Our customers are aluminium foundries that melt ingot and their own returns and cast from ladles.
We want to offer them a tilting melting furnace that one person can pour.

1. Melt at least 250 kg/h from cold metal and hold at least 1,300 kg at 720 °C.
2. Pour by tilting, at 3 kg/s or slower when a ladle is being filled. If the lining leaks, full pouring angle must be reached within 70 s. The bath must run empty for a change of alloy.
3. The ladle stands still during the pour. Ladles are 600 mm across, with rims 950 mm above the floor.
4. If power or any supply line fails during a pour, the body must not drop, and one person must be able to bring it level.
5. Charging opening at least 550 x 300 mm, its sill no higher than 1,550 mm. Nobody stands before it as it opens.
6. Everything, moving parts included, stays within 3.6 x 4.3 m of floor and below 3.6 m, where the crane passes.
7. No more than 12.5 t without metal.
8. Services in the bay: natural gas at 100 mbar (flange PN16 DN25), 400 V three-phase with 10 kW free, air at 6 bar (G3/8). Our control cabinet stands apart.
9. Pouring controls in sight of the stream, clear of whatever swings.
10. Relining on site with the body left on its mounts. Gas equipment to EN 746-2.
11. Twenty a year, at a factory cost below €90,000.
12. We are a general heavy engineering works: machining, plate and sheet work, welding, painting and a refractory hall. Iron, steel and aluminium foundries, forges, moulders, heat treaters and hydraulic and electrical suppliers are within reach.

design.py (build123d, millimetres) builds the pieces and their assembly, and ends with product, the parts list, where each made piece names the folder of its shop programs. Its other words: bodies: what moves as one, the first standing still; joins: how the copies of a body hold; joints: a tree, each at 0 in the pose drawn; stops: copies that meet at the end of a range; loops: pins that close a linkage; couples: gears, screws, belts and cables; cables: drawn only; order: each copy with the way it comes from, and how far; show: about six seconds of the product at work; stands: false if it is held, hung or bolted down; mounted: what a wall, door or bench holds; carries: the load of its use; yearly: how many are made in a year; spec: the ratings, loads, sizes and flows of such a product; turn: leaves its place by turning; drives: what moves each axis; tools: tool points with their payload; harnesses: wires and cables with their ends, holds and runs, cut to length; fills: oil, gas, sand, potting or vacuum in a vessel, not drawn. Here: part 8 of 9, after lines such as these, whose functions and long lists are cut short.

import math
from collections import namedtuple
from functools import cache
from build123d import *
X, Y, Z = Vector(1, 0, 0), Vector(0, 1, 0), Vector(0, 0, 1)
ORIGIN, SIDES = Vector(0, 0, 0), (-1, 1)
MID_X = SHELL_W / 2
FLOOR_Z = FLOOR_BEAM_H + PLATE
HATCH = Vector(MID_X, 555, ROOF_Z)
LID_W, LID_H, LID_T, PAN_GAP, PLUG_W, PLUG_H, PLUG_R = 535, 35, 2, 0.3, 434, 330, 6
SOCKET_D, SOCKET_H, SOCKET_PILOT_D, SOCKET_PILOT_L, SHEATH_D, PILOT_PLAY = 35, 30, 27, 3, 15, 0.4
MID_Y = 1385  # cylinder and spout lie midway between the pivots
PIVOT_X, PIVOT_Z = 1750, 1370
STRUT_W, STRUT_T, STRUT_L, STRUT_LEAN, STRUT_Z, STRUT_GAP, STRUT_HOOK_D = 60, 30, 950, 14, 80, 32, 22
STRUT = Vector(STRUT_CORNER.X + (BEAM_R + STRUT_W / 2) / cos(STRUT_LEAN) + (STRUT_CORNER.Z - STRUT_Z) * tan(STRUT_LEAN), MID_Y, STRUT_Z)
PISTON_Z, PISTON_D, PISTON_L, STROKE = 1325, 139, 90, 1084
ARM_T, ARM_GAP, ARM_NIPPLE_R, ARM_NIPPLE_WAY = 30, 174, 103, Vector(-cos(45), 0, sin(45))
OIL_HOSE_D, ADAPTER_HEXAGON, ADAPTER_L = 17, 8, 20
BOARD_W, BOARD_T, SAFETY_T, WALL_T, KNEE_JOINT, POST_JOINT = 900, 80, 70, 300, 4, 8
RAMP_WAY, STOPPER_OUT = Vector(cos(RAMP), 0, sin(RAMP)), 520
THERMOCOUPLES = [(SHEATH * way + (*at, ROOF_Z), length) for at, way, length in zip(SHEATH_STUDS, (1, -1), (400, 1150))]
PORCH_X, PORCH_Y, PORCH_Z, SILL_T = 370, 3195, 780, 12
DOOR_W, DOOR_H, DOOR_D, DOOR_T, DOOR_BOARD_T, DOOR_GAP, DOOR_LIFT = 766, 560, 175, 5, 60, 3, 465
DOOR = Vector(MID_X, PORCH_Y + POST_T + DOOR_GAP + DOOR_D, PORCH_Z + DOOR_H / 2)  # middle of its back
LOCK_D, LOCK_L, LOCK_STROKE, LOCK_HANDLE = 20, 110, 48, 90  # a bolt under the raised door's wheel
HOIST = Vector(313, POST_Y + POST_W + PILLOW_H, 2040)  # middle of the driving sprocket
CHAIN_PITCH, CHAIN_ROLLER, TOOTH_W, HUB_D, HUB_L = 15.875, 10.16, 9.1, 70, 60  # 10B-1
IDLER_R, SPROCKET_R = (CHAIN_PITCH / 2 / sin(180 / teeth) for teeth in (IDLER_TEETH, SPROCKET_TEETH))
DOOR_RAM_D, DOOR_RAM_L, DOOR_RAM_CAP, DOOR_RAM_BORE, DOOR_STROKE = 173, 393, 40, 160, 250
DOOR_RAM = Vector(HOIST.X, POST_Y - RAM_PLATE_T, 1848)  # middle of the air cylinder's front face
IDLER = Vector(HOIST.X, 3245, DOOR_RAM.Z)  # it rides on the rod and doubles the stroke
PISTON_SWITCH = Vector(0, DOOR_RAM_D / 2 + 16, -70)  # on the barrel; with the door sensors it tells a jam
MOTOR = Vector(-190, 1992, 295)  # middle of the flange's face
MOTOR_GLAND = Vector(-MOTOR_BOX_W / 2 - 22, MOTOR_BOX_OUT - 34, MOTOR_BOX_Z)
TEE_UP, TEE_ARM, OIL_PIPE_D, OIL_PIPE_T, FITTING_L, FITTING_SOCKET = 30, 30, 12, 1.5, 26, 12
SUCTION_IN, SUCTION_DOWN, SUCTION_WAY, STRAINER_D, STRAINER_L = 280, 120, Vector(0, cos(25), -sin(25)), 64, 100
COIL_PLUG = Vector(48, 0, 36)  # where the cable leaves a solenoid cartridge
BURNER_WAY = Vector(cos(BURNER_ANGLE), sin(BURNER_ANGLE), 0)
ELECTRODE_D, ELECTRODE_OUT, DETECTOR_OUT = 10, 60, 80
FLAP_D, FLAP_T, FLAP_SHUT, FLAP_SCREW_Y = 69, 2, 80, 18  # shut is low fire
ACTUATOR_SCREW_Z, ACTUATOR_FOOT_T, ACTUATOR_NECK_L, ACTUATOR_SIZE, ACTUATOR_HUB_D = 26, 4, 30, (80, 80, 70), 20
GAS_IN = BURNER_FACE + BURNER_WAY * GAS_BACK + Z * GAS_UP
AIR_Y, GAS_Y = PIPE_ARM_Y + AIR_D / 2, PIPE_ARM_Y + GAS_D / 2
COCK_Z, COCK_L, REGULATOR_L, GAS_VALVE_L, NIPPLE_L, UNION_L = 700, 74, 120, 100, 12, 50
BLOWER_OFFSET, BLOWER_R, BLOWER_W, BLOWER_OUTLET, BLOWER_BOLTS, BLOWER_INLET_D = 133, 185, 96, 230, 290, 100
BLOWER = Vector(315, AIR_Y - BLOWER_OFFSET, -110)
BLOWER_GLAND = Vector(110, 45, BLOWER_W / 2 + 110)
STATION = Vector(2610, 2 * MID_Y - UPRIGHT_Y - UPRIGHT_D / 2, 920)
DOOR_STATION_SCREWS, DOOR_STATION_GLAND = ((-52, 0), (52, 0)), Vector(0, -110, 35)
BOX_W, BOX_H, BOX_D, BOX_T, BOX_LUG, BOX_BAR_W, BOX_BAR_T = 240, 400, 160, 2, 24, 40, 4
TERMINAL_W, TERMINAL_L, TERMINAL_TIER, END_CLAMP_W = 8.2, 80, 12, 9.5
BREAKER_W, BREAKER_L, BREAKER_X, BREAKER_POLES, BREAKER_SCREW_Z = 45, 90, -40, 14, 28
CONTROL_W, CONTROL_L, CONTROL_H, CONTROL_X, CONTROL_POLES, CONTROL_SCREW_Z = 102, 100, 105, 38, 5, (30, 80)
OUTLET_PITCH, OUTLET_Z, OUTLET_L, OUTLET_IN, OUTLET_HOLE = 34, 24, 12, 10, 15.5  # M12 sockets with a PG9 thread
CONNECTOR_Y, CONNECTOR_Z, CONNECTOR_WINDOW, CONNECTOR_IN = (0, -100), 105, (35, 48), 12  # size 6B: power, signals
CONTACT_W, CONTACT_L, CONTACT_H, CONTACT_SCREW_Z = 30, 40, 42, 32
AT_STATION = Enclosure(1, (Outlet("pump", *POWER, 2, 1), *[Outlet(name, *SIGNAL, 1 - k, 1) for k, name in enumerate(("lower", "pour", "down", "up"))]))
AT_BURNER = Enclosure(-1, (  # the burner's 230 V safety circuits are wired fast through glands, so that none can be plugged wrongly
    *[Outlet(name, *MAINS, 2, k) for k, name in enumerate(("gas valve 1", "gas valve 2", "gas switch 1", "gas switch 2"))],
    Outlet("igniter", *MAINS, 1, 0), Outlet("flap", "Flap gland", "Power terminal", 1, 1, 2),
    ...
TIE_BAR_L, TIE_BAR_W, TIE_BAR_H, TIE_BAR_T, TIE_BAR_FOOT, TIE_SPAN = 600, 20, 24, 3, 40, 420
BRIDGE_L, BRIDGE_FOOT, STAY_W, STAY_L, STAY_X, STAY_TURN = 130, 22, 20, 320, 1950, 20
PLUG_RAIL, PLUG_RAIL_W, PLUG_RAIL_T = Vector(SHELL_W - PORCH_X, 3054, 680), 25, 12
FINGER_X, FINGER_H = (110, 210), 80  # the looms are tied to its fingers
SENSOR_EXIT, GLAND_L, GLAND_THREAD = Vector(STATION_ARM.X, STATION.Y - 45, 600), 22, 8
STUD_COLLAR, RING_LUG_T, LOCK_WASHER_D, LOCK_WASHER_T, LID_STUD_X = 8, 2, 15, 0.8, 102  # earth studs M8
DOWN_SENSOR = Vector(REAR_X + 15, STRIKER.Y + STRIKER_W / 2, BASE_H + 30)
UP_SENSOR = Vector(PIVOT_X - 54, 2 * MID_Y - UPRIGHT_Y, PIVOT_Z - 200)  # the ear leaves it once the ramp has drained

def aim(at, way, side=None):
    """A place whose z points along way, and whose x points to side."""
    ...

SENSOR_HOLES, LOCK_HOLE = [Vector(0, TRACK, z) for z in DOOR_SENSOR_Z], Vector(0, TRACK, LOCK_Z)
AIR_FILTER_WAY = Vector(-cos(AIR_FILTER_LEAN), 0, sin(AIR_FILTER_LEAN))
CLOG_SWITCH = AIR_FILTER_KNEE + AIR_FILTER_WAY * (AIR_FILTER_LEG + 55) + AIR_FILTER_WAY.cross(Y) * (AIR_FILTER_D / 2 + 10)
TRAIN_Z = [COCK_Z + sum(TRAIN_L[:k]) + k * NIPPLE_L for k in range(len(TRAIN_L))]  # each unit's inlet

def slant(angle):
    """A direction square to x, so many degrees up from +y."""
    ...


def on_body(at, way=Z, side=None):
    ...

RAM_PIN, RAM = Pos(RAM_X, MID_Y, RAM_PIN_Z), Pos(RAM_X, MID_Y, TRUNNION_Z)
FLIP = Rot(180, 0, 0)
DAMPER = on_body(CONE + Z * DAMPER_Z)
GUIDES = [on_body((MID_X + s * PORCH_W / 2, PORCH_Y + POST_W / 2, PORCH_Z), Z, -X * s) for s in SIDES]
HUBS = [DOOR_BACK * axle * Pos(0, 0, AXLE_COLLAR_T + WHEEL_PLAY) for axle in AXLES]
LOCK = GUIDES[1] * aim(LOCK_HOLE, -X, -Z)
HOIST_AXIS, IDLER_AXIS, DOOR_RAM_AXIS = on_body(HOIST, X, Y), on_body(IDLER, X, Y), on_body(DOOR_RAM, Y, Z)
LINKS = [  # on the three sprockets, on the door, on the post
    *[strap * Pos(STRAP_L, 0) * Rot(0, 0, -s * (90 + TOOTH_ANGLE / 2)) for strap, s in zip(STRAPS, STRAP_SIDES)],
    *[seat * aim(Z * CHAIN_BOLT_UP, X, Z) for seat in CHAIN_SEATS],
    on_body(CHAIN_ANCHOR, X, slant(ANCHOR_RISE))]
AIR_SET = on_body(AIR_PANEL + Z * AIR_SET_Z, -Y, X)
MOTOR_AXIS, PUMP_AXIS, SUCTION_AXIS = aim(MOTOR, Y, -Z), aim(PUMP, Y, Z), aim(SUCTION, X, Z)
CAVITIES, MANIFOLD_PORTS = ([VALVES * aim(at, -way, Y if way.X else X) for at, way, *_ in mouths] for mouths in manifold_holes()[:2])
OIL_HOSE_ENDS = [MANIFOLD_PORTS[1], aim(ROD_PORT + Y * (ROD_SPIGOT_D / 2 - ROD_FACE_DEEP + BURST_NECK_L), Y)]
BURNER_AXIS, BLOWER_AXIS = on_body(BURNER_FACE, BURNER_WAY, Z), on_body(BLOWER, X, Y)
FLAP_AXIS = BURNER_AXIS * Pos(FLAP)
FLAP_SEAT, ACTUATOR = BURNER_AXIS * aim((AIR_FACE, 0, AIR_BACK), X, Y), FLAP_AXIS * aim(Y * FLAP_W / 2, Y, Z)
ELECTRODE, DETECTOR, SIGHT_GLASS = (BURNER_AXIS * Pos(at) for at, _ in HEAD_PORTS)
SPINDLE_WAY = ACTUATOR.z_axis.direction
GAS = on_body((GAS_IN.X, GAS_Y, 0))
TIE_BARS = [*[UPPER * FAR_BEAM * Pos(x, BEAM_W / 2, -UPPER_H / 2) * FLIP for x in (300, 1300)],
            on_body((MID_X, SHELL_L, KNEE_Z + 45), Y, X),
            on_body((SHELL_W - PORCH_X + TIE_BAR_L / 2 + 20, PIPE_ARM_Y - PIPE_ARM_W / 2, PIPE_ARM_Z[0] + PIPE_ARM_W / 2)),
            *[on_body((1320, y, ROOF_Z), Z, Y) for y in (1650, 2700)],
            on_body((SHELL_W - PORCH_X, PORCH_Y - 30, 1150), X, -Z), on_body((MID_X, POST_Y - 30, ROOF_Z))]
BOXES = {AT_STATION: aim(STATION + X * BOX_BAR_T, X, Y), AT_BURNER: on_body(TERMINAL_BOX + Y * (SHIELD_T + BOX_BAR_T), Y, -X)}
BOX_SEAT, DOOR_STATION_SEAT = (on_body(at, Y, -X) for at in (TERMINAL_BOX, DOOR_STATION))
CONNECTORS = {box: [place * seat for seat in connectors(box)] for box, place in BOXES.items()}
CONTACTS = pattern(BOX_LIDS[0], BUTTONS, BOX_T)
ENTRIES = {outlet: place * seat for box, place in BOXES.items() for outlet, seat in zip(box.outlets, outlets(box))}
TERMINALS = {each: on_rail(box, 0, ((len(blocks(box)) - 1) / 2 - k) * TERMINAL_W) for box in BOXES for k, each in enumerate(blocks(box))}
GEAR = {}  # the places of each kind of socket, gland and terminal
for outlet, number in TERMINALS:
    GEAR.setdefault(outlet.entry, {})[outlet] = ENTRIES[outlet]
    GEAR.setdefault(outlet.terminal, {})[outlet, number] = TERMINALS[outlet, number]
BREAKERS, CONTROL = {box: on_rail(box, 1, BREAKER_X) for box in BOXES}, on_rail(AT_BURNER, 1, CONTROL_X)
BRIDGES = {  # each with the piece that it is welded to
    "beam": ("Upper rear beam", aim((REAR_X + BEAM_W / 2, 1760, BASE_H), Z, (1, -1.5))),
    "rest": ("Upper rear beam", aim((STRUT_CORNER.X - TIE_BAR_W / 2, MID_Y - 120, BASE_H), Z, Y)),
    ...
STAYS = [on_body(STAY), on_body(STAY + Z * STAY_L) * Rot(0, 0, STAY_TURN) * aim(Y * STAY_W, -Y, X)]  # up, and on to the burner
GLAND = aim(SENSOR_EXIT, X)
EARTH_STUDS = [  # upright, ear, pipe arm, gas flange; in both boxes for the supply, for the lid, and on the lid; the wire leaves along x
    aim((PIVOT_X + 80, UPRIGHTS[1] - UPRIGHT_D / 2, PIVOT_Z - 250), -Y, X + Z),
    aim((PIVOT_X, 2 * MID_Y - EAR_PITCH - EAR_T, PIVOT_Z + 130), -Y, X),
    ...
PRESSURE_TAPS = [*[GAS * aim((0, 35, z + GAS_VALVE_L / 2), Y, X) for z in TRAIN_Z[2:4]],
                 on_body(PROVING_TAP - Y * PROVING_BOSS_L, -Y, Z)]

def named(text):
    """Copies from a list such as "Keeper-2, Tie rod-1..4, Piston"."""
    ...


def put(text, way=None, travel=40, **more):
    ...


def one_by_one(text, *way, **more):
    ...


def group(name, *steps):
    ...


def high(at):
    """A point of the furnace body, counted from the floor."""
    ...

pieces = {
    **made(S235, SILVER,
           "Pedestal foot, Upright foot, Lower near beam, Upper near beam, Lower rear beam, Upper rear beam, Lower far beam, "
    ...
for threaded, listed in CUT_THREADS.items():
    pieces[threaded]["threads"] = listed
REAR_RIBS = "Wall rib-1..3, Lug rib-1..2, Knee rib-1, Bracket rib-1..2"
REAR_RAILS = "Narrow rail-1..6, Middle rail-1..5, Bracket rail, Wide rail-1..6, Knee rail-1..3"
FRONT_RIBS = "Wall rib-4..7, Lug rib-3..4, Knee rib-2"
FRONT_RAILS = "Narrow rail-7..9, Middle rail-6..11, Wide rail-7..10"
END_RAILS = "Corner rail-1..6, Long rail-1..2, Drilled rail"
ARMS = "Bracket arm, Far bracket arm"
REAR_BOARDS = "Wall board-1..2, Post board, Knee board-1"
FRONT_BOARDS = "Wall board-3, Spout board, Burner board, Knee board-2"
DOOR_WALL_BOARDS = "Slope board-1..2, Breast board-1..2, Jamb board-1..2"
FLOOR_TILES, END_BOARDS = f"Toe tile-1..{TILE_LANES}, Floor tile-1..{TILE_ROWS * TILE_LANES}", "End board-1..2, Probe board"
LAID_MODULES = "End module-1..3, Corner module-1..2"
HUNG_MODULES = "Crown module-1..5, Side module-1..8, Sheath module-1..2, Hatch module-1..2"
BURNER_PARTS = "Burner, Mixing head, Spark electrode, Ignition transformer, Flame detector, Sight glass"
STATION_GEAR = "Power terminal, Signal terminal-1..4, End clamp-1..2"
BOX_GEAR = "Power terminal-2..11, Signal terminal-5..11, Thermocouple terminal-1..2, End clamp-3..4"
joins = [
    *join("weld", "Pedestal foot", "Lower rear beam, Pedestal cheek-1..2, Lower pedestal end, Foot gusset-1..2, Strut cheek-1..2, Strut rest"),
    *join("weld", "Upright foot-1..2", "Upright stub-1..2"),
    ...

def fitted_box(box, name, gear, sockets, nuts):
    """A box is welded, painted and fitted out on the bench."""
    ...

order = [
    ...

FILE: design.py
    put("Pivot bush-1, Floating bush-1, Eye bush", -Y, 70), put("Pivot bush-2, Floating bush-2", Y, 70),
    put("Tilt sensor-1", -X, 60), put("Tilt sensor-2", Y, 60), put("Cable gland", X),

    group("pump", put("Pump, Pump shaft"), put("Pump hub", -Y), put("Set screw-6", Z)),
    group("pump drive",
          put("Pump motor, Pump motor cowl, Pump motor shaft"), put("Motor hub", Y), put("Set screw-5", -Z, 120),
          put("Coupling spider", Y), put("Bell housing", Y, 110)),
    put("@pump drive", path=[-Y * 110, -X * 300]), put("Motor bolt-1..4", Y, 60),
    put("Lock nut M12-1..2", path=[-Y * 16, -X * 100]), put("Lock nut M12-3", path=[-Y * 16, Z * 200]),
    put("Lock nut M12-4", path=[-Y * 16, -Z * 80, -X * 300]), put("@pump", Y, 60), put("Pump bolt-1..2", Y, 32),
    group("suction port", put("Suction stub"), put("Suction flange", -X), put("Suction O-ring", -X)),
    put("@suction port", X), put("Suction bolt-1..2", X, 30), put("Suction coupling", X),
    group("tank",
          put("Tank floor"), put("Tank suction wall", Z), put("Suction pipe", X, 100), put("Outfall pipe, Filler chute", -X, 80),
          put("Tank gauge wall", Z, 310), put("Tank baffle", Z, 310), put("Weld socket-3", Y), put("Nut M10-1..2", -Y),
          put("Tank lid", Z), put("Cable bridge-7", Z), put("Level gauge, Drain sealing ring", Y), put("Drain plug", Y),
          group("strainer", put("Suction strainer"), put("Strainer fitting", -SUCTION_WAY)),
          put("@strainer", path=[SUCTION_WAY * 13, X * 180, -Y * 15, Z * 330]),
          put("Tank filler, Cover gasket", Z), put("Tank cover", Z), put("Cover screw-1..6", Z)),
    put("@tank", path=[X * 50, Y * 120, Z * 320]), put("Tank bolt-1..4", Z),
    put("Pump tee", Z), put("Oil gauge", Y), put("Pressure pipe", -Y, 15),
    group("valve block",
          put("Manifold"), put("Check valve, Sealing ring-4", Z), put("Hand valve, Sealing ring-2", -X), put("Relief valve, Sealing ring-3", X),
          put("Screw plug-2", -X), put("Screw plug-3", X), put("Screw plug-4", Z), put("Pipe fitting-1", -Z), put("Pipe fitting-2", Y),
          put("Hose adapter", -Y), put("Lowering valve", Y), put("Pouring valve", -Y),
          put("Return pipe", Y), put("Pipe fitting-3", Y), put("Return filter", Y), put("Outfall fitting", -Z)),
    put("@valve block", Z, 150), put("Manifold screw-1..2", -Z, 25), put("Filter screw-1..2", Z),

    group("end panel",
          put("End panel"), put("End rib-1..4, Probe flange, Clamp arm", -Y), put(f"{END_RAILS}, End rim", -Y, 80),
          put("Probe socket, Half clamp", -Y), put("Probe sleeve", -Y, 110), put("Probe screw", Z)),
    group("shell",
          put("Floor plate"), put("Floor beam-1..8, Floor bar, Floor tie-1..2", -Z), put("Rear plate", -X), put("Front plate", X),
          put("Door wall", Y, 200), put("Corner bar-1..2", -Y), put("Strut shoe", -Z), put("Strut heel", -Z),
          put("Lift post-1..2, Wall anchor-1..18", X), put("Wall anchor-19..33", -X),
          put(f"{REAR_RIBS}, {ARMS}, Striker bar", -X), put("Striker screw-1..2", -X),
          put(f"{REAR_RAILS}, Side rim-1", -X, 300),
          put("Lug cheek-1..4", -X, 80), put("Lifting eye-1..2", -X, 50),
          put(f"{FRONT_RIBS}, Pivot ear-1..4, Spout cheek-1..2, Port tube", X), put(f"{FRONT_RAILS}, Side rim-2", X, 80),
          put("Lug cheek-5..8, Spout chin", X, 170), put("Lifting eye-3..4, Cable tube", X, 50), put("Port flange", BURNER_WAY),
          put("Pivot boss-1, Inner boss-3..4", -Y), put("Pivot boss-2, Inner boss-1..2", Y),
          put("Knee rib-3..4, Sill gusset-1..2, Porch cheek-1..2, Blower hanger", Y),
          put("Sill plate, Corner rail-7..12, Porch rim-1..2", Y, 480), put("Pipe arm-1..2, Box plate, Door station plate", Y, 400),
          put("@tie 3, Cable bridge-8, Cable bridge-18", Y), put("@tie 4, Cable stay-1", Z), put("Cable stay-2", Z),
          put("@tie 7, Cable bridge-9, Plug rail", X), put("Earth stud-2..3", -Y),
          group("rear guide", put("Rear guide"), put("Door cam-1..4", X)),
          group("front guide", put("Front guide"), put("Door cam-5..8", -X), put("Lock sleeve", X)),
          put("@rear guide, @front guide", Y, 200), put("Trunnion bush-1", -Y), put("Trunnion bush-2", Y)),
    put("@shell", Z, 1100),
    put("Pivot pin-1", -Y, 240), put("Pivot pin-2", Y, 240), put("Keeper-1..2", X),
    put("Keeper bolt-1..2, Grease nipple-1", -Y), put("Keeper bolt-3..4, Grease nipple-2", Y),

    *one_by_one(REAR_BOARDS, path=[X * 230, Z * 1500]), *one_by_one(FRONT_BOARDS, path=[-X * 230, Z * 1500]),
    *one_by_one(DOOR_WALL_BOARDS, path=[-Y * 5, Z * 1500]), *one_by_one(FLOOR_TILES, -Y, 2800), *one_by_one(END_BOARDS, -Y, 100),
    put("@end panel", -Y), put("Corner bolt-1..16, Floor bolt-1..7", -Y),
    put("Spout block", path=[-X * 450, Z * 1050]), put("Burner block", BURNER_WAY, 700),
    put("Sill board", Z, 850), put("Cheek board-1..2", Z, 850), put("Door surround", Z, 1400), put("Lintel board", Z, 250),
    put("Head board", Z, 240), put("Door frame", Y, 200),
    put("Safety lining", in_place="poured"), put("Hearth", in_place="poured"), put("Slag band", in_place="poured"),
    put("Upper wall", in_place="poured"), *one_by_one(LAID_MODULES, Z, 240),
    group("door",
          put("Door pan"), put("Door anchor-1..6", -Y, 180), put("Door rib-1..2", Y), put("Door yoke", Z),
          put("Door axle-1..2, Door pad-1..2", -X), put("Door axle-3..4, Door pad-3..4", X), put("Door board", -Y, 180),
          put("Door lining", in_place="poured"), put("Door rope", -Y),
          put("Chain nut-3", -X), put("Chain nut-4", X), put("Chain nut-1..2", Z), put("Chain bolt-1..2", Z, 60),
          *[group(f"wheel {k}", put(f"Door wheel-{k}"), put(f"Wheel bush-{k}", way, 45)) for k, way in enumerate((-X, X, X, -X), 1)],
          put("@wheel 1, @wheel 2", -X, 60), put("Axle washer-1..2", -X), put("Circlip-1..2", -X),
          put("@wheel 3, @wheel 4", X, 60), put("Axle washer-3..4", X), put("Circlip-3..4", X)),
    put("Nut M12-1", -X), put("Nut M12-2", X),
    put("@door", Z, 1400), put("Door stop bolt-1", -X), put("Door stop bolt-2, Door sensor-1..2", X),
    put("Lock bolt", X, 120), put("Lock handle", -Z),
    group("roof",
          put("Roof plate"), put("Roof rib-1..2, Coaming bar-1, Coaming bar-3, Weld socket-1..2, Air panel, @tie 5, @tie 6, @tie 8", Z),
          put("Rear post, Front post, Cable bridge-10..12, Cable bridge-17", Z), put("Head angle-1..2", Z),
          put("Ram plate, Chain arm", -X, 60), put("Chain lug", -X),
          put("Cross rib-1..3, Coaming bar-2, Coaming bar-4, Flue cone", Z, 120), put("Roof stud-1..17", -Z), put("Nut M6-1..17", Z),
          put("Damper boss-1", -X), put("Damper boss-2", X), put("Damper quadrant", X), put("Cone blanket", in_place="wound"),
          put("Cone liner", in_place="poured"), put("Damper shaft", X, 580), put("Damper lever", X), put("Damper disc", Z, 520),
          put("Damper bolt", -X, 31), put("Wing nut", X), put("Roof shield", Y, 300),
          *one_by_one(HUNG_MODULES, -Z, 230), put("Roof washer-1..17", -Z, 80), put("Lining nut-1..17", -Z, 90),
          put("Well plug-1..17", -Z, 60)),
    put("@roof", Z, 800), put("Chamber thermocouple, Bath thermocouple", Z, 960),
    group("hatch",
          put("Hatch lid"), put("Hatch handle-1..2", Z), put("Plug stud-1..4", -Z), put("Plug nut-1..4", Z),
          put("Hatch plug", -Z, 280), put("Roof washer-18..21", -Z, 80), put("Lining nut-18..21", -Z, 90),
          put("Well plug-18..21", -Z, 60)),
    put("@hatch", Z, 340),
    group("spout plug", put("Spout plug"), put("Spout plug handle", Z, 110)), put("@spout plug", RAMP_WAY, STOPPER_OUT),

    group("door cylinder", put("Door cylinder, Door cylinder rod"), put("Door check valve", -Y),
          put("Air fitting-1, Pilot fitting-1", -Y), put("Vent breather-2", X)),
    put("@door cylinder", path=[-Y * 200, -X * 500]), put("Door cylinder bolt-1..4", Y, 400),
    group("fork", put("Rod fork"), put("Idler sprocket, Idler ring", Y, 70), put("Idler bolt", -X, 65), put("Lock nut M16-1", X)),
    put("@fork", Y, 250),
    put("Door air tube, Pilot tube", -Y, 30),
    group("air set", put("Air set"), put("Air fitting-2, Pilot fitting-2", -X)),
    put("@air set", X, 60), put("Screw M6x12-1..2", -Y, 100),
    group("hoist shaft",
          put("Hoist shaft"), put("Sprocket key-2..3", Y), put("Hoist sprocket-2", -X, 230), put("Hoist sprocket-3", X, 160),
          put("Pillow block-1, Pillow ring-1", -X, 140), put("Pillow block-2, Pillow ring-2", X, 60), put("Grub screw-1..2", Y),
          put("Sprocket key-1", Y), put("Hoist sprocket-1", -X, 80), put("Set screw-2..4", Y, 100),
          put("Chain strap-1..6", Y), put("Strap screw-1..2", -X, 25), put("Strap screw-3, Lock nut M6-1..2", X, 25),
          put("Lock nut M6-3", -X, 25)),
    put("@hoist shaft", Y, 300), put("Washer M14-1..4", Y), put("Pillow bolt-1..4", Y), put("Nut M14-1..4", -Y),
    put("Connecting link-1..6", in_place="opened"),

    group("cap", put("Cylinder cap"), *one_by_one("Sealing ring-1, Screw plug-1", Z), put("Cap O-ring", -Z)),
    group("gland", put("Cylinder head"), put("Rod seal", Z, 75), put("Gland bush", Z, 50), put("Rod wiper", -Z)),
    group("clevis", put("Clevis head"), put("Clevis cheek, Keeper cheek", -Z)),
    group("cylinder",
          put("Piston rod"), put("Stop tube", Z, 260), put("Set screw-1", X), put("Piston O-ring", Z, 80),
          put("Piston", Z, 90), put("Piston lock screw", Y, 50), put("Piston seal", Z),
          put("Guide tape-1..2", in_place="wound"), put("@gland", -Z, 170), put("Cylinder barrel", Z, 1400),
          put("Tie rod-1..4", Z), put("@cap", Z, 80), put("Nut M16-3..6", Z, 22),
          put("@clevis", -Z, 45), put("Rod lock screw", -X), put("Burst valve", Y)),
    put("@cylinder", -X, 200), put("Trunnion pin", -Y, 80), put("Vent trunnion pin, Clevis pin", Y, 120),
    put("Trunnion screw-1..2", -Z, 20), put("Keeper-3", Z, 10), put("Grease nipple-4", -Y), put("Grease nipple-5", ARM_NIPPLE_WAY),
    put("Keeper bolt-5..6, Grease nipple-3, Vent swivel", Y), put("Vent pipe", Y, 15),
    put("Oil hose end-1", -Y, 15), put("Oil hose end-2", Y, 15),
    group("vent", put("Vent block"), put("Vent elbow", -X), put("Vent breather-1", X)), put("@vent", Y, 600),

    put("Burner gasket", BURNER_WAY),
    put(BURNER_PARTS, BURNER_WAY, 250), put("Burner bolt-1..4", BURNER_WAY), put("Gas union-2, Impulse fitting-1", Z),
    group("air valve",
          put("Flap housing"), put("Flap spindle", SPINDLE_WAY, 115), put("Air flap", Z, 60),
          put("Flap screw-1..2", path=[BURNER_WAY * 8, Z * 40]), put("Flap actuator, Actuator hub", SPINDLE_WAY),
          put("Actuator screw-1..2", path=[SPINDLE_WAY * 18, Z * 60])),
    put("Flap gasket-1", Z), put("@air valve", Z), put("Flap gasket-2", Z),
    put("Blower, Blower wheel", Y, 300), put("Blower bolt-1..3", X, 28), put("Air filter", -X, 45),
    put("Inlet screw-1, Inlet screw-4", path=[-X * 15, Y * 200]), put("Inlet screw-2..3", path=[-X * 15, -Y * 40, -X * 400]),
    put("Pipe coupling", Z), group("air pipe", put("Air pipe"), put("Flap flange", -Z), put("Proving boss", -Y)),
    put("@air pipe", path=[Z * 35, Y * 450, Z * 160, Y * 700]), put("Flap bolt-3..4", Z, 75),
    put("Flap bolt-1..2", path=[Z * 75, BURNER_WAY * 500]), put("Pressure switch-3", -Y),
    group("gas train",
          put("Gas flange"), put("Earth stud-4", Z), put("Gas inlet pipe", Z), put("Gas cock, Gas cock handle", Z), put("Gas nipple-1", Z),
          put("Gas regulator", Z), put("Gas nipple-2", Z), put("Gas valve-1", Z), put("Gas nipple-3", Z), put("Gas valve-2", Z),
          put("Gas nipple-4", Z), put("Ratio regulator", Z), put("Gas union-1", Z), put("Gas pipe", Z),
          put("Pressure switch-1..2, Gas gauge", Y), put("Impulse fitting-2", Z)),
    put("@gas train", path=[Z * 20, X * 300]), put("Air U-bolt-1..2, Gas U-bolt-1..2", Y, 150), put("Nut M8-1..8", -Y),
    put("Impulse tube", path=[Z * 14, BURNER_WAY * 500]),
    put("Lock washer-1..3", -Y, 20), put("Earth nut-1..3", -Y, 20), *one_by_one("Lock washer-4, Earth nut-4", Z, 20),
    fitted_box(AT_BURNER, "Terminal box", f"{BOX_GEAR}, Burner control, Blower overload breaker",
               "Power socket-2, Signal socket-5..9, Thermocouple socket-1..2, Door station socket, Mains gland-1..7, Flap gland", "Socket nut-6..22"),
    put("Door station", Y), put("Screw M6x12-3..4", Y), put("Heat shield", path=[Y * 10, X * 120, Y * 600]),
    put("@terminal box", path=[Y * 80, X * 120, Y * 500]), put("Box screw-3..4", Y),

    group("box lid", put("Terminal box lid"), *one_by_one("Earth stud-10, Box seal-2, Lock washer-10, Earth nut-10", -Y)),
    put("@box lid", path=[Y * 30, X * 120, Y * 400]),
    put("Lid washer-5..8", Y), put("Lid screw-5..8", Y),
    fitted_box(AT_STATION, "Station box", f"{STATION_GEAR}, Pump overload breaker", "Power socket, Signal socket-1..4", "Socket nut-1..5"),
    put("@station box", X), put("Box screw-1..2", X),
    group("station lid",
          put("Station lid"), *one_by_one("Cable bridge-15, Earth stud-9, Box seal-1, Lock washer-9, Earth nut-9", -X),
          put("Stop collar, Push button-1..2, Speed knob", X), put("Emergency stop", X),
          put("Stop contacts, Button contact-1..2, Speed potentiometer", -X)),
    put("@station lid", X, 60), put("Lid washer-1..4", X), put("Lid screw-1..4", X),
]


def placed(steps):
    """The copies that these steps put, those of their groups too."""
    return [name for step in steps for name in (placed(step["steps"]) if "group" in step else step["put"]) if name[0] != "@"]


WHEELS = [f"door wheel {k + 1}" for k in range(len(HUBS))]
moving = {name: named(text) for name, text in {
    "rod": "Piston rod, Piston, Piston seal, Guide tape-1..2, Stop tube, Set screw-1, Clevis head, Clevis cheek, Keeper cheek, "
           "Clevis pin, Keeper-3, Keeper bolt-5..6, Grease nipple-3, Rod lock screw, Burst valve, Piston O-ring, "
           "Piston lock screw, Oil hose end-2",
    "barrel": "Cylinder barrel, Cylinder head, Cylinder cap, Cap O-ring, Tie rod-1..4, Nut M16-3..6, Screw plug-1, Gland bush, "
              "Sealing ring-1, Rod seal, Rod wiper, Trunnion pin, Vent trunnion pin, Trunnion screw-1..2, Grease nipple-4, Vent swivel",
    "door": "Door pan, Door board, Door lining, Door rope, Door anchor-1..6, Door rib-1..2, Door yoke, Chain bolt-1..2, "
            "Chain nut-1..4, Connecting link-4..5, Door axle-1..4, Door pad-1..4, Axle washer-1..4, Circlip-1..4",
    **{wheel: f"Door wheel-{k}, Wheel bush-{k}" for k, wheel in enumerate(WHEELS, 1)},
    "door lock": "Lock bolt, Lock handle",
    "safety strut": "Safety strut",
    "hoist shaft": "Hoist shaft, Hoist sprocket-1..3, Sprocket key-1..3, Set screw-2..4, Pillow ring-1..2, Grub screw-1..2, "
                   "Chain strap-1..6, Strap screw-1..3, Lock nut M6-1..3, Connecting link-1..3",
    "door rod": "Door cylinder rod, Rod fork, Idler ring, Idler bolt, Lock nut M16-1",
    "idler": "Idler sprocket",
    "pump rotor": "Pump motor shaft, Motor hub, Coupling spider, Pump hub, Set screw-5..6, Pump shaft",
    "blower wheel": "Blower wheel",
    "air flap": "Flap spindle, Air flap, Flap screw-1..2, Actuator hub",
    "damper": "Damper shaft, Damper disc, Damper lever, Damper bolt, Wing nut",
    "hatch": "Hatch lid, Hatch plug, Hatch handle-1..2, Plug stud-1..4, Plug nut-1..4, Roof washer-18..21, "
             "Lining nut-18..21, Well plug-18..21",
    "spout plug": "Spout plug, Spout plug handle",
    "gas cock": "Gas cock handle",
}.items()}
CARRIED = [name for names in moving.values() for name in names]
GROUPS = [step.get("group") for step in order]
ON_BASE = (placed(order[:GROUPS.index("tie 3")] + order[len(TIE_BARS):GROUPS.index("end panel")] + order[GROUPS.index("station box"):])
           + named("Lock washer, Earth nut, Oil hose end"))
bodies = {"base": [name for name in ON_BASE if name not in CARRIED],
          "furnace": [name for name in placed(order) if name not in CARRIED + ON_BASE], **moving}


def joint(name, kind, on, moves, at, axis, **more):
    return {"name": name, "type": kind, "on": on, "moves": moves, "at": at, "axis": axis, **more}


def wrap(body, centre, r, angles):
    """Points of a chain that runs round a sprocket through these angles."""
    turn = 90 if angles[-1] > angles[0] else -90
    return [[body, high(centre) + slant(a) * r, slant(a + turn)] for a in angles]


def chain(*through):
    return {"d": 14, "finish": "grey steel", "through": through}  # roller chain 10B-1, breaks at 22 kN


def chain_end(body, link, way):
    """A chain starts (1) or ends (-1) on the free pin of this connecting link."""
    return [body, (link * Pos(CHAIN_PITCH, 0)).position, link.x_axis.direction * way]


def lift_chain(top, bottom):
    """From the strap on its sprocket down to the door."""
    leaves = high((top.position.X, HOIST.Y + SPROCKET_R, HOIST.Z))
    return chain(chain_end("hoist shaft", top, 1), ["furnace", leaves, -Z], chain_end("door", bottom, -1))


def drive_chain():
    """From its strap round the driving sprocket, round the idler on the rod, and back to the post."""
    return chain(chain_end("hoist shaft", LINKS[0], 1), *wrap("furnace", HOIST, SPROCKET_R, range(-5, 236, 40)),
                 *wrap("door rod", IDLER, IDLER_R + 5, (55, 0, -55)), chain_end("furnace", LINKS[5], -1))


def line_end(on, place, by="lead", **more):
    """A cable or hose leaves this copy along the place's z."""
    return {"on": named(on)[0], "by": by, "at": place.position, "out": place.z_axis.direction, **more}


def hose(name, kind, d, ports, fittings, places, *run):
    """Its swivel fittings are crimped on at the bench, and screwed on the ports."""
    ends = {key: line_end(on, place * Pos(0, 0, 2 * FITTING_L), "fitting", drawn=fitting)
            for key, on, fitting, place in zip("ab", named(ports), named(fittings), places)}
    return {"name": name, "ends": ends, "runs": [["a", *run, "b"]], "cables": [{"kind": kind, "d": d, "from": "a", "to": "b"}]}


def ties(names, bundle=14):
    """Steel cable ties: 3a and 3b lie at the two ends of the third tie bar."""
    places = {name: TIE_BARS[int(name[0]) - 1] * Pos(SIDES[name[1] == "b"] * TIE_SPAN / 2, 0, TIE_BAR_H + bundle / 2)
              for name in names.split()}
    return {name: {"tie": f"Tie bar-{name[0]}", "at": at.position, "along": at.x_axis.direction} for name, at in places.items()}


def bridge(name, bundle):
    place = BRIDGES[name][1] * Pos(0, 0, TIE_BAR_H + bundle / 2)
    return {"tie": f"Cable bridge-{list(BRIDGES).index(name) + 1}", "at": place.position, "along": place.x_axis.direction}


def bridges(**bundles):
    return {name: bridge(name, bundle) for name, bundle in bundles.items()}


def stay_tie(number, along):
    place = STAYS[number - 1] * Pos(0, -11, along)
    return {"tie": f"Cable stay-{number}", "at": place.position, "along": place.z_axis.direction}


def rail_tie(finger, y):
    return {"tie": "Plug rail-1", "at": high(PLUG_RAIL + (FINGER_X[finger], y, FINGER_H - 22)), "along": Z}


def gland_hold(gland, seat):
    return {"by": gland, "at": (seat * Pos(0, 0, GLAND_L - 5)).position, "along": seat.z_axis.direction}


def ring_lug(number):
    place = EARTH_STUDS[number - 1] * Pos(0, 0, STUD_COLLAR)
    return {"on": f"Earth stud-{number}", "by": "ring M8", "at": place.position, "out": place.x_axis.direction, "row": place.z_axis.direction}


def bond(name, studs, size, *run, after="Impulse tube-1"):
    """An earth wire with a ring lug on each of two studs."""
    ends = dict(zip("ab", map(ring_lug, studs)))
    return {"name": name, "after": after, "ends": ends, "runs": [["a", *run, "b"]],
            "wires": [["PE", "a.1", "b.1", f"{size} mm2 flex green-yellow"]]}


Drop = namedtuple("Drop", "name cable amps end run")  # the cable to one unit; its run leads from the unit's end to the trunk
Cut = namedtuple("Cut", "tail lead feed")  # free lengths: breakout to the box, its entry to the terminal, terminal to what feeds it
CUTS = {name: Cut(*lengths) for name, lengths in {
    "pump": (165, 90, 120), "lower": (155, 70, 80), "pour": (145, 65, 75), "down": (150, 70, 80), "up": (465, 90, 80),
    "gas valve 1": (150, 70, 70), "gas valve 2": (145, 65, 65), "gas switch 1": (150, 80, 60), "gas switch 2": (160, 115, 54),
    "igniter": (150, 70, 52), "flap": (145, 65, 53), "flame": (145, 85, 60), "air switch": (160, 115, 65),
    "blower": (92, 70, 110), "filter": (105, 80, 65), "door station": (105, 65, 65), "chamber": (105, 85, 65), "bath": (115, 100, 55),
    "piston": (130, 75, 60), "door valve": (115, 65, 70), "door shut": (110, 85, 75), "door open": (115, 110, 80)}.items()}


def cores(drop):
    """Net, pin, colour and amps of each."""
    return [(net if net == "PE" else f"{drop.name} {net}", pin, colour, drop.amps * (net != "PE")) for net, (pin, colour) in drop.cable[1].items()]


def circuit(drop):
    """Its box and its outlet."""
    return next((box, outlet) for box in BOXES for outlet in box.outlets if outlet.name == drop.name)


def gear_copy(piece, key):
    return f"{piece}-{list(GEAR[piece]).index(key) + 1}"


def single_wires(drop, start, end):
    return [[net, f"{start}.{pin}", f"{end}.{pin}", f"{wire_size(drop)} {colour}", amps] for net, pin, colour, amps in cores(drop)]


def loom(name, drops, holds, breakout, *trunk, after=None, **plugs):
    """Cables from a box's outlets, through a breakout and along a trunk, to the units that they serve."""
    ends, runs, cables, wires = {}, list(trunk), [], []
    for drop in drops:
        box, outlet = circuit(drop)
        entry, seat, near, cut = gear_copy(outlet.entry, outlet), ENTRIES[outlet], f"X{box.outlets.index(outlet) + 1}", CUTS[drop.name]
        if outlet.entry in PLUGS:
            ends[near] = line_end(entry, seat * Pos(0, 0, OUTLET_L), PLUGS[outlet.entry], keyed="numbered sleeves", **plugs)
            runs.append([breakout, cut.tail, near])
        else:  # the jacket ends behind the gland, and the cores go on to the terminal
            holds[f"{near} gland"] = gland_hold(entry, seat)
            ends[near] = {"by": "strip", "body": "furnace", "at": (seat * Pos(0, 0, -OUTLET_L)).position, "along": Z}
            ends[f"{near} terminal"] = terminal_end(drop, -1)
            runs.append([breakout, cut.tail, f"{near} gland", JACKET_IN, near, cut.lead, f"{near} terminal"])
            wires += single_wires(drop, near, f"{near} terminal")
        ends[drop.name] = drop.end
        runs.append({**drop.run, "via": [drop.name, *drop.run["via"]]} if "via" in drop.run else [drop.name, *drop.run])
        cables.append({"kind": drop.cable[0], "from": near, "to": drop.name,
                       "cores": [[net, str(pin), str(pin), colour, amps] for net, pin, colour, amps in cores(drop)]})
    return {"name": name, "ends": ends, "holds": holds, "runs": runs, "cables": cables, **({"after": after, "wires": wires} if wires else {})}


def screws(on, place, at, way, row, pitch):
    """A row of screw terminals, which take ferrules."""
    mouth = place * aim(at, way, row)
    return line_end(on, mouth, "ferrule", row=mouth.x_axis.direction, pitch=pitch)


def terminal_end(drop, side):
    """Pin 1 is the top tier, and pin 5 that of a second block; the lowest tier of a power terminal is earthed through its foot."""
    outlet, y = circuit(drop)[1], side * TERMINAL_L / 2
    pins = {str(pin): (TERMINALS[outlet, (pin - 1) // 4] * Pos(0, y, (4 - (pin - 1) % 4) * TERMINAL_TIER)).position for _, pin, _, _ in cores(drop)}
    return {**screws(gear_copy(outlet.terminal, (outlet, 0)), TERMINALS[outlet, 0], (0, y, 2.5 * TERMINAL_TIER), Y * side, -Z, TERMINAL_TIER),
            "pins": pins}


def wire_size(drop):
    if "type K" in drop.cable[0]:
        return "0.5 mm2 type K"
    return "1.5 mm2" if drop.cable is MOTOR_CABLE else "0.75 mm2" if "PE" in drop.cable[1] else "0.5 mm2"


def panel_wiring(name, box, ends, holds, runs, wires):
    return {"name": name, "after": BREAKER[box], "ends": ends, "holds": holds, "runs": runs, "wires": wires}


def in_box(box, x, y, z):
    """x counts toward the connectors."""
    return (BOXES[box] * Pos(box.side * x, y, z)).position


def breakout(box, x, y, z, along):
    return {"at": in_box(box, x, y, z), "along": in_box(box, *along) - in_box(box, *ORIGIN)}


def socket_leads(drop):
    box, outlet = circuit(drop)
    ends = {"socket": line_end(gear_copy(outlet.entry, outlet), ENTRIES[outlet] * Pos(0, 0, -OUTLET_IN) * FLIP), "terminal": terminal_end(drop, -1)}
    return panel_wiring(f"{drop.name.capitalize()} socket", box, ends, {}, [["socket", CUTS[drop.name].lead, "terminal"]],
                        single_wires(drop, "socket", "terminal"))


def feed(name, box, source, drops, hub="source", holds=None, runs=(), ends=None, poles=()):
    """Wires from the source's pins, in turn, by way of the hub to these drops' terminals, and then to the poles of further ends."""
    live = [*[(net, f"{drop.name}.{pin}", f"{wire_size(drop)} {colour}", amps)
              for drop in drops for net, pin, colour, amps in cores(drop) if net != "PE"],
            *[(net, pole, "0.5 mm2 flex blue", 0.05) for net, pole in poles]]
    return panel_wiring(name, box, {"source": source, **{drop.name: terminal_end(drop, 1) for drop in drops}, **(ends or {})}, holds or {},
                        [*runs, *[[hub, CUTS[drop.name].feed, drop.name] for drop in drops]],
                        [[net, f"source.{k}", *wire] for k, (net, *wire) in enumerate(live, 1)])


def breaker_end(box, side):
    return screws(BREAKER[box], BREAKERS[box], (0, side * BREAKER_L / 2, BREAKER_SCREW_Z), Y * side, X, BREAKER_POLES)


def control_end(row, x=0):
    return screws("Burner control", CONTROL, (x, -CONTROL_L / 2, CONTROL_SCREW_Z[row]), -Y, X, CONTROL_POLES)


def connector_end(box, kind):
    """The wires are crimped into its contacts."""
    seat = CONNECTORS[box][("Power", "Signal").index(kind)] * Pos(0, 0, -CONNECTOR_IN) * FLIP
    return line_end(f"{kind} connector-{list(BOXES).index(box) + 1}", seat)


def supply(name, box, amps, *mains):
    """Three phases to the breaker and earth to the stud; the mains go to the burner control."""
    ends = {"in": connector_end(box, "Power"), "breaker": breaker_end(box, 1), "earth": ring_lug(5 + list(BOXES).index(box))}
    runs = [["in", 28, "fork"], ["fork", 135, in_box(box, 85, 30, 50), "earth"],
            {"via": ["fork", 250, in_box(box, -70, 30, 100), "wall", 145, in_box(box, -65, 185, 60), "breaker"], "cover": "ties"}]
    wires = [*[[f"L{k}", f"in.{k}", f"breaker.{k}", f"1.5 mm2 {colour}", amps] for k, colour in enumerate(("brown", "black", "grey"), 1)],
             ["PE", "in.7", "earth.1", "2.5 mm2 green-yellow"],
             *[[net, f"in.{3 + k}", f"control.{k}", f"1 mm2 {colour}", load] for k, (net, colour, load) in enumerate(mains, 1)]]
    if mains:
        ends["control"] = control_end(1, 10)
        runs.append(["fork", 80, "control"])
    return panel_wiring(name, box, ends, {"fork": breakout(box, 80, CONNECTOR_Y[0], CONNECTOR_Z, X), "wall": bridge(box, 8)}, runs, wires)


def station_signals():
    """The lid's contacts hang on a loop, so that the lid can be lifted off."""
    box = AT_STATION
    contacts = dict(zip(("stop", "tilt up", "tilt down", "speed"), named("Stop contacts, Button contact-1..2, Speed potentiometer")))
    ends = {key: screws(on, place, (0, CONTACT_L / 2, CONTACT_SCREW_Z), Y, X, 7) for (key, on), place in zip(contacts.items(), CONTACTS)}
    holds = {"fork": breakout(box, 75, CONNECTOR_Y[1], CONNECTOR_Z, X), "fan": breakout(box, -5, 15, 95, -Z),
             "lid": bridge("lid", 8), "upper": breakout(box, 0, -35, 134, Y)}
    runs = [["source", 33, "fork"], {"via": ["fork", 150, in_box(box, 30, -50, 112), "fan"], "cover": "ties"},
            {"via": ["fork", 265, in_box(box, -20, -135, 95), in_box(box, -25, -180, 115), "lid", 76, "upper"], "cover": "spiral"},
            *map(list, zip(("upper", "upper", "upper", "lid"), (145, 80, 80, 80), contacts))]
    poles = [(f"{key} {pin}", f"{key}.{pin}") for key, count in zip(contacts, (4, 2, 2, 3)) for pin in range(1, count + 1)]
    return feed("Station signals", box, connector_end(box, "Signal"), BASE_DROPS[1:] + LIMIT_DROPS, "fan", holds, runs, ends, poles)


def burner_signals():
    """The thermocouples' circuits keep type K wire, terminals and contacts, so that their cold junctions lie in the cabinet."""
    box = AT_BURNER
    runs = [{"via": ["source", 205, in_box(box, 0, -60, 125), "fan"], "cover": "ties"}, ["fan", 130, "control"]]
    poles = [(net, f"control.{pin}") for pin, net in enumerate(("more fire", "less fire", "lock-out"), 1)]
    return feed("Burner signals", box, connector_end(box, "Signal"), AIR_DROPS[1:] + ROOF_DROPS, "fan",
                {"fan": breakout(box, -33, -5, 90, -Z)}, runs, {"control": control_end(1, -30)}, poles)


def oil(bar, inlet, outlet, clear):
    return {"of": "oil", "bar": bar, "in": inlet, "out": outlet, "bore": clear}


TIED, JACKET_IN = TIE_SPAN + 2, 29
PLUGS = {"Power socket": "M12 power 4", "Signal socket": "M12 4", "Thermocouple socket": "M12 4", "Door station socket": "M12 8"}
EARTH = {"PE": (4, "green-yellow")}
MOTOR_CABLE = "4x1.5 silicone cable", {"U": (1, "brown"), "V": (2, "black"), "W": (3, "grey"), **EARTH}
MAINS_CABLE = "3x0.75 silicone cable", {"L": (1, "brown"), "return": (3, "blue"), **EARTH}
FLAP_CABLE = "7x0.75 silicone cable", {"open": (1, "brown"), "shut": (2, "black"), "N": (3, "blue"), **EARTH,
                                       "L": (5, "red"), "is open": (6, "grey"), "is shut": (7, "white")}
STATION_CABLE = "7x0.34 silicone cable", {"stop 1": (1, "white"), "stop 2": (2, "brown"), "stop 3": (3, "green"), "stop 4": (4, "yellow"),
                                          "24V": (5, "grey"), "up": (6, "pink"), "down": (7, "blue")}
PAIR_CABLE = "2x0.75 silicone cable", {"+": (1, "brown"), "-": (3, "blue")}
VALVE_CABLE = "3x0.75 silicone cable", {"up": (1, "brown"), "0V": (3, "blue"), "down": (4, "black")}
SENSOR_CABLE = "3x0.34 screened silicone cable", {"24V": (1, "brown"), "0V": (3, "blue"), "signal": (4, "black")}
TYPE_K_CABLE = "2x0.5 screened silicone type K cable", {"+": (1, "green"), "-": (2, "white")}
DUPLEX_CABLE = "4x0.5 screened silicone type K cable", {**TYPE_K_CABLE[1], "limit +": (3, "green"), "limit -": (4, "white")}
BREAKER = dict(zip(BOXES, named("Pump overload breaker, Blower overload breaker")))

PROBE_GLANDS = [on_body(at + (50, 0, SOCKET_H + 52), X) for at, _ in THERMOCOUPLES]
BASE_DROPS = [
    Drop("pump", MOTOR_CABLE, 6.6, line_end("Pump motor", MOTOR_AXIS * aim(MOTOR_GLAND, -X)),
         {"via": [480, (-250, 1850, 470), (-120, 1860, 490), "beam", 182, (130, 1710, 482), "1a"], "cover": "grey conduit 12"}),
    Drop("lower", PAIR_CABLE, 0.85, line_end("Lowering valve", CAVITIES[3] * aim(COIL_PLUG, X)), [330, (-10, 2235, 485), "tank"]),
    Drop("pour", PAIR_CABLE, 0.85, line_end("Pouring valve", CAVITIES[4] * aim(COIL_PLUG, X)), [355, (-10, 2100, 483), "tank"]),
    Drop("down", SENSOR_CABLE, 0.05, line_end("Tilt sensor-1", aim(DOWN_SENSOR + X * 52, X)), [135, "rest", 282, "apex", 255, "1a"])]
LIMIT_DROPS = [  # its lead is drawn down the inside of the upright and through the gland, and then gets its plug
    Drop("up", SENSOR_CABLE, 0.05, line_end("Tilt sensor-2", aim(UP_SENSOR - Y * 52, -Y)),
         [725, (UP_SENSOR.X, 2625, 1050), (PIVOT_X, SENSOR_EXIT.Y + 5, SENSOR_EXIT.Z + 40), "gland", 255, "outrigger", 302, "tip"])]
FIRING_DROPS = [
    *[Drop(f"gas valve {k}", MAINS_CABLE, 0.15, line_end(f"Gas valve-{k}", GAS * aim((80, -62, TRAIN_Z[k + 1] + GAS_VALVE_L / 2), -Y)),
           [length, "train"]) for k, length in ((1, 210), (2, 300))],
    *[Drop(f"gas switch {k}", MAINS_CABLE, 0.05, line_end(f"Pressure switch-{k}", GAS * aim((-30, 68, TRAIN_Z[k + 1] + GAS_VALVE_L / 2), -X)),
           [length, high((1915, 3020, TRAIN_Z[k + 1] + 30)), "train"]) for k, length in ((1, 240), (2, 345))],
    Drop("igniter", MAINS_CABLE, 0.5, line_end("Ignition transformer", ELECTRODE * Pos(0, 0, ELECTRODE_OUT)), [195, "burner"]),
    Drop("flap", FLAP_CABLE, 0.05, line_end("Flap actuator", ACTUATOR * aim((ACTUATOR_SIZE[2] / 2, 0, ACTUATOR_NECK_L + 55), X)),
         [605, high((2130, 2420, 1130)), "burner"]),
    Drop("flame", MAINS_CABLE, 0.05, line_end("Flame detector", DETECTOR * Pos(0, 0, DETECTOR_OUT)), [280, "burner"]),
    Drop("air switch", MAINS_CABLE, 0.05, line_end("Pressure switch-3", PRESSURE_TAPS[2] * aim((-30, 0, 33), -X)), [270, "train"])]
AIR_DROPS = [
    Drop("blower", MOTOR_CABLE, 3.2, line_end("Blower", BLOWER_AXIS * aim(BLOWER_GLAND, Y)), [520, (480, 2980, 780), "3a"]),
    Drop("filter", PAIR_CABLE, 0.05, line_end("Air filter", on_body(BLOWER - X * BLOWER_W / 2 + CLOG_SWITCH, -AIR_FILTER_WAY)),
         {"via": [800, (-5, 2930, 345), (-60, 2900, 400), (100, 2900, 740), "slope", 420, (400, 2905, 765), "3a"], "cover": "conduit 10"}),
    Drop("door station", STATION_CABLE, 0.05, line_end("Door station", DOOR_STATION_SEAT * aim(DOOR_STATION_GLAND, -Y)),
         [365, "corner", 545, high((PORCH_X, 2995, 420)), "3a"])]
ROOF_DROPS = [
    Drop("chamber", DUPLEX_CABLE, 0, line_end("Chamber thermocouple", PROBE_GLANDS[0]), [220, high((1335, 1070, 1650)), "probe", 262, "5a"]),
    Drop("bath", TYPE_K_CABLE, 0, line_end("Bath thermocouple", PROBE_GLANDS[1]), [420, "crown", 725, high((1265, 925, 1665)), "probe"]),
    Drop("piston", PAIR_CABLE, 0.05, line_end("Door cylinder", DOOR_RAM_AXIS * aim(PISTON_SWITCH, Y)),
         {"via": [335, high((490, 2960, 1730)), "8a", TIED, "8b", 177, "post", 480, high((1320, 3090, 1630)), "7a"], "cover": "grey braid"}),
    Drop("door valve", VALVE_CABLE, 0.25, line_end("Air set", AIR_SET * Pos(18, 0, 90)), [395, high((1340, 2250, 1640)), "6a"]),
    *[Drop(name, SENSOR_CABLE, 0.05, line_end(f"Door sensor-{k + 1}", GUIDES[1] * aim(SENSOR_HOLES[k] - X * 60, -X)), run)
      for k, (name, run) in enumerate((("door shut", [280, high((1360, 3220, 1020)), "7b"]), ("door open", [375, "7a"])))]]

harnesses = [  # braids are of glass fibre
    hose("Oil hose", "black hydraulic hose DN10", OIL_HOSE_D, "Hose adapter, Burst valve", "Oil hose end-1..2", OIL_HOSE_ENDS,
         585, (-195, 1770, 560)),
    bond("Pivot bond", (1, 2), 10, 510, (PIVOT_X + 160, 2545, PIVOT_Z - 100), (PIVOT_X + 140, 2535, PIVOT_Z + 70)),
    bond("Gas train bond", (3, 4), 6, 115),
    *[bond(f"{name} lid bond", (7 + k, 9 + k), 2.5, 290, in_box(box, -LID_STUD_X, -130, BOX_D / 2), after=BREAKER[box])
      for k, (name, box) in enumerate(zip(("Station", "Terminal box"), BOXES))],
    loom("Base", BASE_DROPS, ties("1a 1b 2a 2b") | bridges(beam=16, rest=6, apex=6, span=16, tank=10, upright=16, arm=16, reach=16, riser=16), "riser",
         ["tank", 445, (400, 2010, 480), "1b"],
         {"via": ["1a", TIED, "1b", 292, "span", 292, "2a", TIED, "2b", 405, (1650, 2550, 480), "upright", 345, "arm",
                  302, "reach", 335, (STATION.X + 25, 2570, 480), "riser"], "cover": "braid"}),
    loom("Tilt limit", LIMIT_DROPS, {"gland": gland_hold("Cable gland-1", GLAND)} | bridges(outrigger=6, tip=6), "tip", fitted_in_place=True),
    loom("Combustion air", AIR_DROPS, ties("3a 3b 4a", 18) | bridges(slope=13, corner=7) | {"fan": {"at": high((1410, 3020, 745)), "along": Z}}, "fan",
         ["3a", TIED, "3b", 600, high((1235, 2992, 395)), high((1300, 2955, 540)), high((1295, 2955, 670)), "4a", 82, "fan"]),
    loom("Firing", FIRING_DROPS, ties("4b", 20) | {"rail": rail_tie(1, -11), "train": stay_tie(1, 200), "burner": stay_tie(2, STAY_L - 10)}, "rail",
         {"via": ["burner", 350, "train", 265, "4b", 400, high((1560, 3050, 660)), "rail"], "cover": "braid"}, after="Box screw-4"),
    loom("Roof", ROOF_DROPS, ties("5a 5b 6a 6b 7a 7b") | ties("8a 8b", 6) | bridges(post=6, probe=12, crown=6, eaves=14, gusset=18)
         | {"rail": rail_tie(0, PLUG_RAIL_T + 10)}, "rail",
         {"via": ["5a", TIED, "5b", 272, "eaves", 362, "6a", TIED, "6b", 460, high((1310, 3100, 1590)), "7a", TIED, "7b", 242, "gusset",
                  265, high((1335, 3115, 620)), "rail"], "cover": "braid"}),
    *map(socket_leads, BASE_DROPS + LIMIT_DROPS + AIR_DROPS + ROOF_DROPS),
    supply("Station supply", AT_STATION, 6.6),
    supply("Burner supply", AT_BURNER, 3.2, ("L", "brown", 2), ("N", "blue", 2), ("heat", "red", 0.05)),
    feed("Pump feed", AT_STATION, breaker_end(AT_STATION, -1), BASE_DROPS[:1]),
    feed("Blower feed", AT_BURNER, breaker_end(AT_BURNER, -1), AIR_DROPS[:1]),
    feed("Burner feed", AT_BURNER, control_end(0), FIRING_DROPS, "fan", {"fan": breakout(AT_BURNER, 38, 10, 50, Y)}, [["source", 43, "fan"]]),
    burner_signals(),
    station_signals(),
]

product = {
    "name": "Tilting aluminium melting furnace, 1.5 t",
    "yearly": 20,
    "pieces": pieces,
    "bodies": bodies,
    "joins": joins,
    "joints": [
        joint("tilt", "hinge", "base", "furnace", (PIVOT_X, MID_Y, PIVOT_Z), Y),  # the stroke bounds it to 30 degrees
        joint("ram swing", "hinge", "base", "rod", RAM_PIN.position, Y),  # and this to 10
        joint("stroke", "slide", "rod", "barrel", RAM.position, Z, range=[0, STROKE]),
        joint("safety strut", "hinge", "base", "safety strut", STRUT, -Y, range=[0, 90 + STRUT_LEAN], after={"stroke": STROKE}),
        joint("door", "slide", "furnace", "door", high(DOOR), Z, range=[0, DOOR_LIFT]),
        *[joint(wheel, "hinge", "door", wheel, hub.position, -X) for wheel, hub in zip(WHEELS, HUBS)],
        joint("door lock", "turn-slide", "furnace", "door lock", LOCK.position, -X, range={"slide": [0, LOCK_STROKE], "turn": [-90, 0]},
              after={"door lock.turn": -90}),
        joint("hoist shaft", "hinge", "furnace", "hoist shaft", high(HOIST), X),  # the door bounds it to 277 degrees
        joint("door rod", "slide", "furnace", "door rod", high(DOOR_RAM), Y, range=[0, DOOR_STROKE]),
        joint("idler", "hinge", "door rod", "idler", high(IDLER), -X),
        joint("pump", "hinge", "base", "pump rotor", MOTOR, Y),
        joint("blower", "hinge", "furnace", "blower wheel", high(BLOWER), X),
        joint("air flap", "hinge", "furnace", "air flap", FLAP_AXIS.position, SPINDLE_WAY, range=[0, FLAP_SHUT]),
        joint("damper", "hinge", "furnace", "damper", DAMPER.position, X, range=[0, 90],
              holds_by=named("Damper lever, Damper quadrant")),
        joint("hatch", "slide", "furnace", "hatch", high(HATCH), Z, range=[0, PLUG_H + 10], loose=True),
        joint("spout plug", "slide", "furnace", "spout plug", (PIVOT_X, MID_Y, PIVOT_Z), RAMP_WAY, range=[0, STOPPER_OUT], loose=True),
        joint("gas cock", "hinge", "furnace", "gas cock", high((GAS_IN.X, GAS_Y, COCK_Z + COCK_L / 2)), X, range=[0, 90],
              holds_by=named("Gas cock, Gas cock handle")),
    ],
    "loops": [{"between": ["barrel", "furnace"], "at": RAM.position, "axis": Y}],
    "stops": [
        {"joint": "stroke", "at": 0, "between": named("Floor beam-4, Rest block")},
        {"joint": "stroke", "at": STROKE, "between": named("Stop tube, Cylinder head")},
        {"joint": "safety strut", "at": 0, "between": named("Safety strut, Strut rest")},
        {"joint": "safety strut", "at": 90 + STRUT_LEAN, "between": named("Safety strut, Upper rear beam")},
        {"joint": "door", "at": 0, "between": named("Door pan, Sill plate")},
        {"joint": "door", "at": DOOR_LIFT, "between": named("Door wheel-2, Door stop bolt")},
        *[{"joint": f"door lock.{way}", "at": at, "between": named("Lock handle, Lock sleeve")}
          for way, at in (("slide", 0), ("slide", LOCK_STROKE), ("turn", -90), ("turn", 0))],
        *[{"joint": "damper", "at": at, "between": named("Damper bolt, Damper quadrant")} for at in (0, 90)],
    ],
    "couples": [
        {"follows": "hoist shaft", "drive": "door", "ratio": math.degrees(1 / SPROCKET_R), "cable": True},
        {"follows": "door rod", "drive": "hoist shaft", "ratio": math.radians(SPROCKET_R) * DOOR_STROKE / DOOR_LIFT, "cable": True},
    ],
    "drives": [
        # 97 kN at 63 bar and 123 kN at the relief's 80 bar; 19 l/min. The pouring valve bleeds off what the speed knob
        # doesn't ask for: 1 to 20 mm/s, or 2 kg of metal a second and up. Its brake is the check valve with the two poppets
        {"joint": "stroke", "by": named("Piston rod, Cylinder barrel"), "rated": 97000, "peak": 123000, "speed": 20, "brake": True},
        # 8 kN on the rod at the regulator's 4 bar and 12 kN at 6 bar, halved by the idler; the throttle passes 190 Nl/min.
        # Its brake is the pilot check valve in the cylinder's port
        {"joint": "door", "by": named("Door cylinder, Door cylinder rod"), "rated": 3600, "peak": 5400, "speed": 120, "brake": True},
        {"joint": "pump", "by": named("Pump motor, Pump motor shaft"), "rated": 20, "peak": 46, "speed": 1430 * 6, "brake": False},
        {"joint": "blower", "by": named("Blower, Blower wheel"), "rated": 2.5, "peak": 3.7, "speed": 5700 * 6, "brake": False},
        {"joint": "air flap", "by": named("Flap actuator, Actuator hub"), "rated": 3, "peak": 4, "speed": 3, "brake": True},
    ],
    "tools": [{"on": "Hearth-1", "at": high((MID_X - 50, MID_Y - 80, FLOOR_Z + WALL_T)), "payload_kg": 1500}],
    "carries": [{"on": ["Hearth-1"], "newtons": 14700}],
    "fills": [{"in": "Tank floor-1", "of": "hydraulic oil", "litres": 50}],  # fire-resistant ester HFDU 46
    "stands": False,
    "mounted": named("Pedestal foot, Upright foot-1..2"),
    "harnesses": harnesses,
    # The cabinet with isolator, fuses, contactors, safety relay, 24 V supply and temperature control stands apart. It feeds the
    # power and signal connectors of the station (400 V 6.6 A, 24 V 2 A) and the terminal box (400 V 3.2 A, 230 V 2 A, 24 V 1 A).
    # Station: pump motor (contactor, 4 x 1.5), pouring and lowering valve (amplifiers, 2 x 0.75), tilt sensors (inputs, 3 x 0.34); in
    # its lid the tilt's hold-to-run buttons and speed knob, and an emergency stop, which drops the contactors and every valve's coil.
    # Terminal box: blower (contactor, 4 x 1.5), filter and piston switches (inputs, 2 x 0.75), door valve (outputs, 3 x 0.75), door
    # sensors (inputs that force low fire, 3 x 0.34), door station (hold-to-run buttons and a second emergency stop, 7 x 0.34),
    # thermocouples (control and limit, type K pairs), and from the burner control gas valves, pressure switches, igniter and flame
    # detector (3 x 0.75 each) and the air flap with the end switches that prove purge and low fire (7 x 0.75).
    # Each motor's overload breaker sits in the box that feeds it.
    # The site's air at 6 bar enters the air set; its gas enters the flange through a flexible hose, behind the site's own stop valve.
    "cables": [*map(lift_chain, LINKS[1:3], LINKS[3:5]), drive_chain()],
    "order": order,
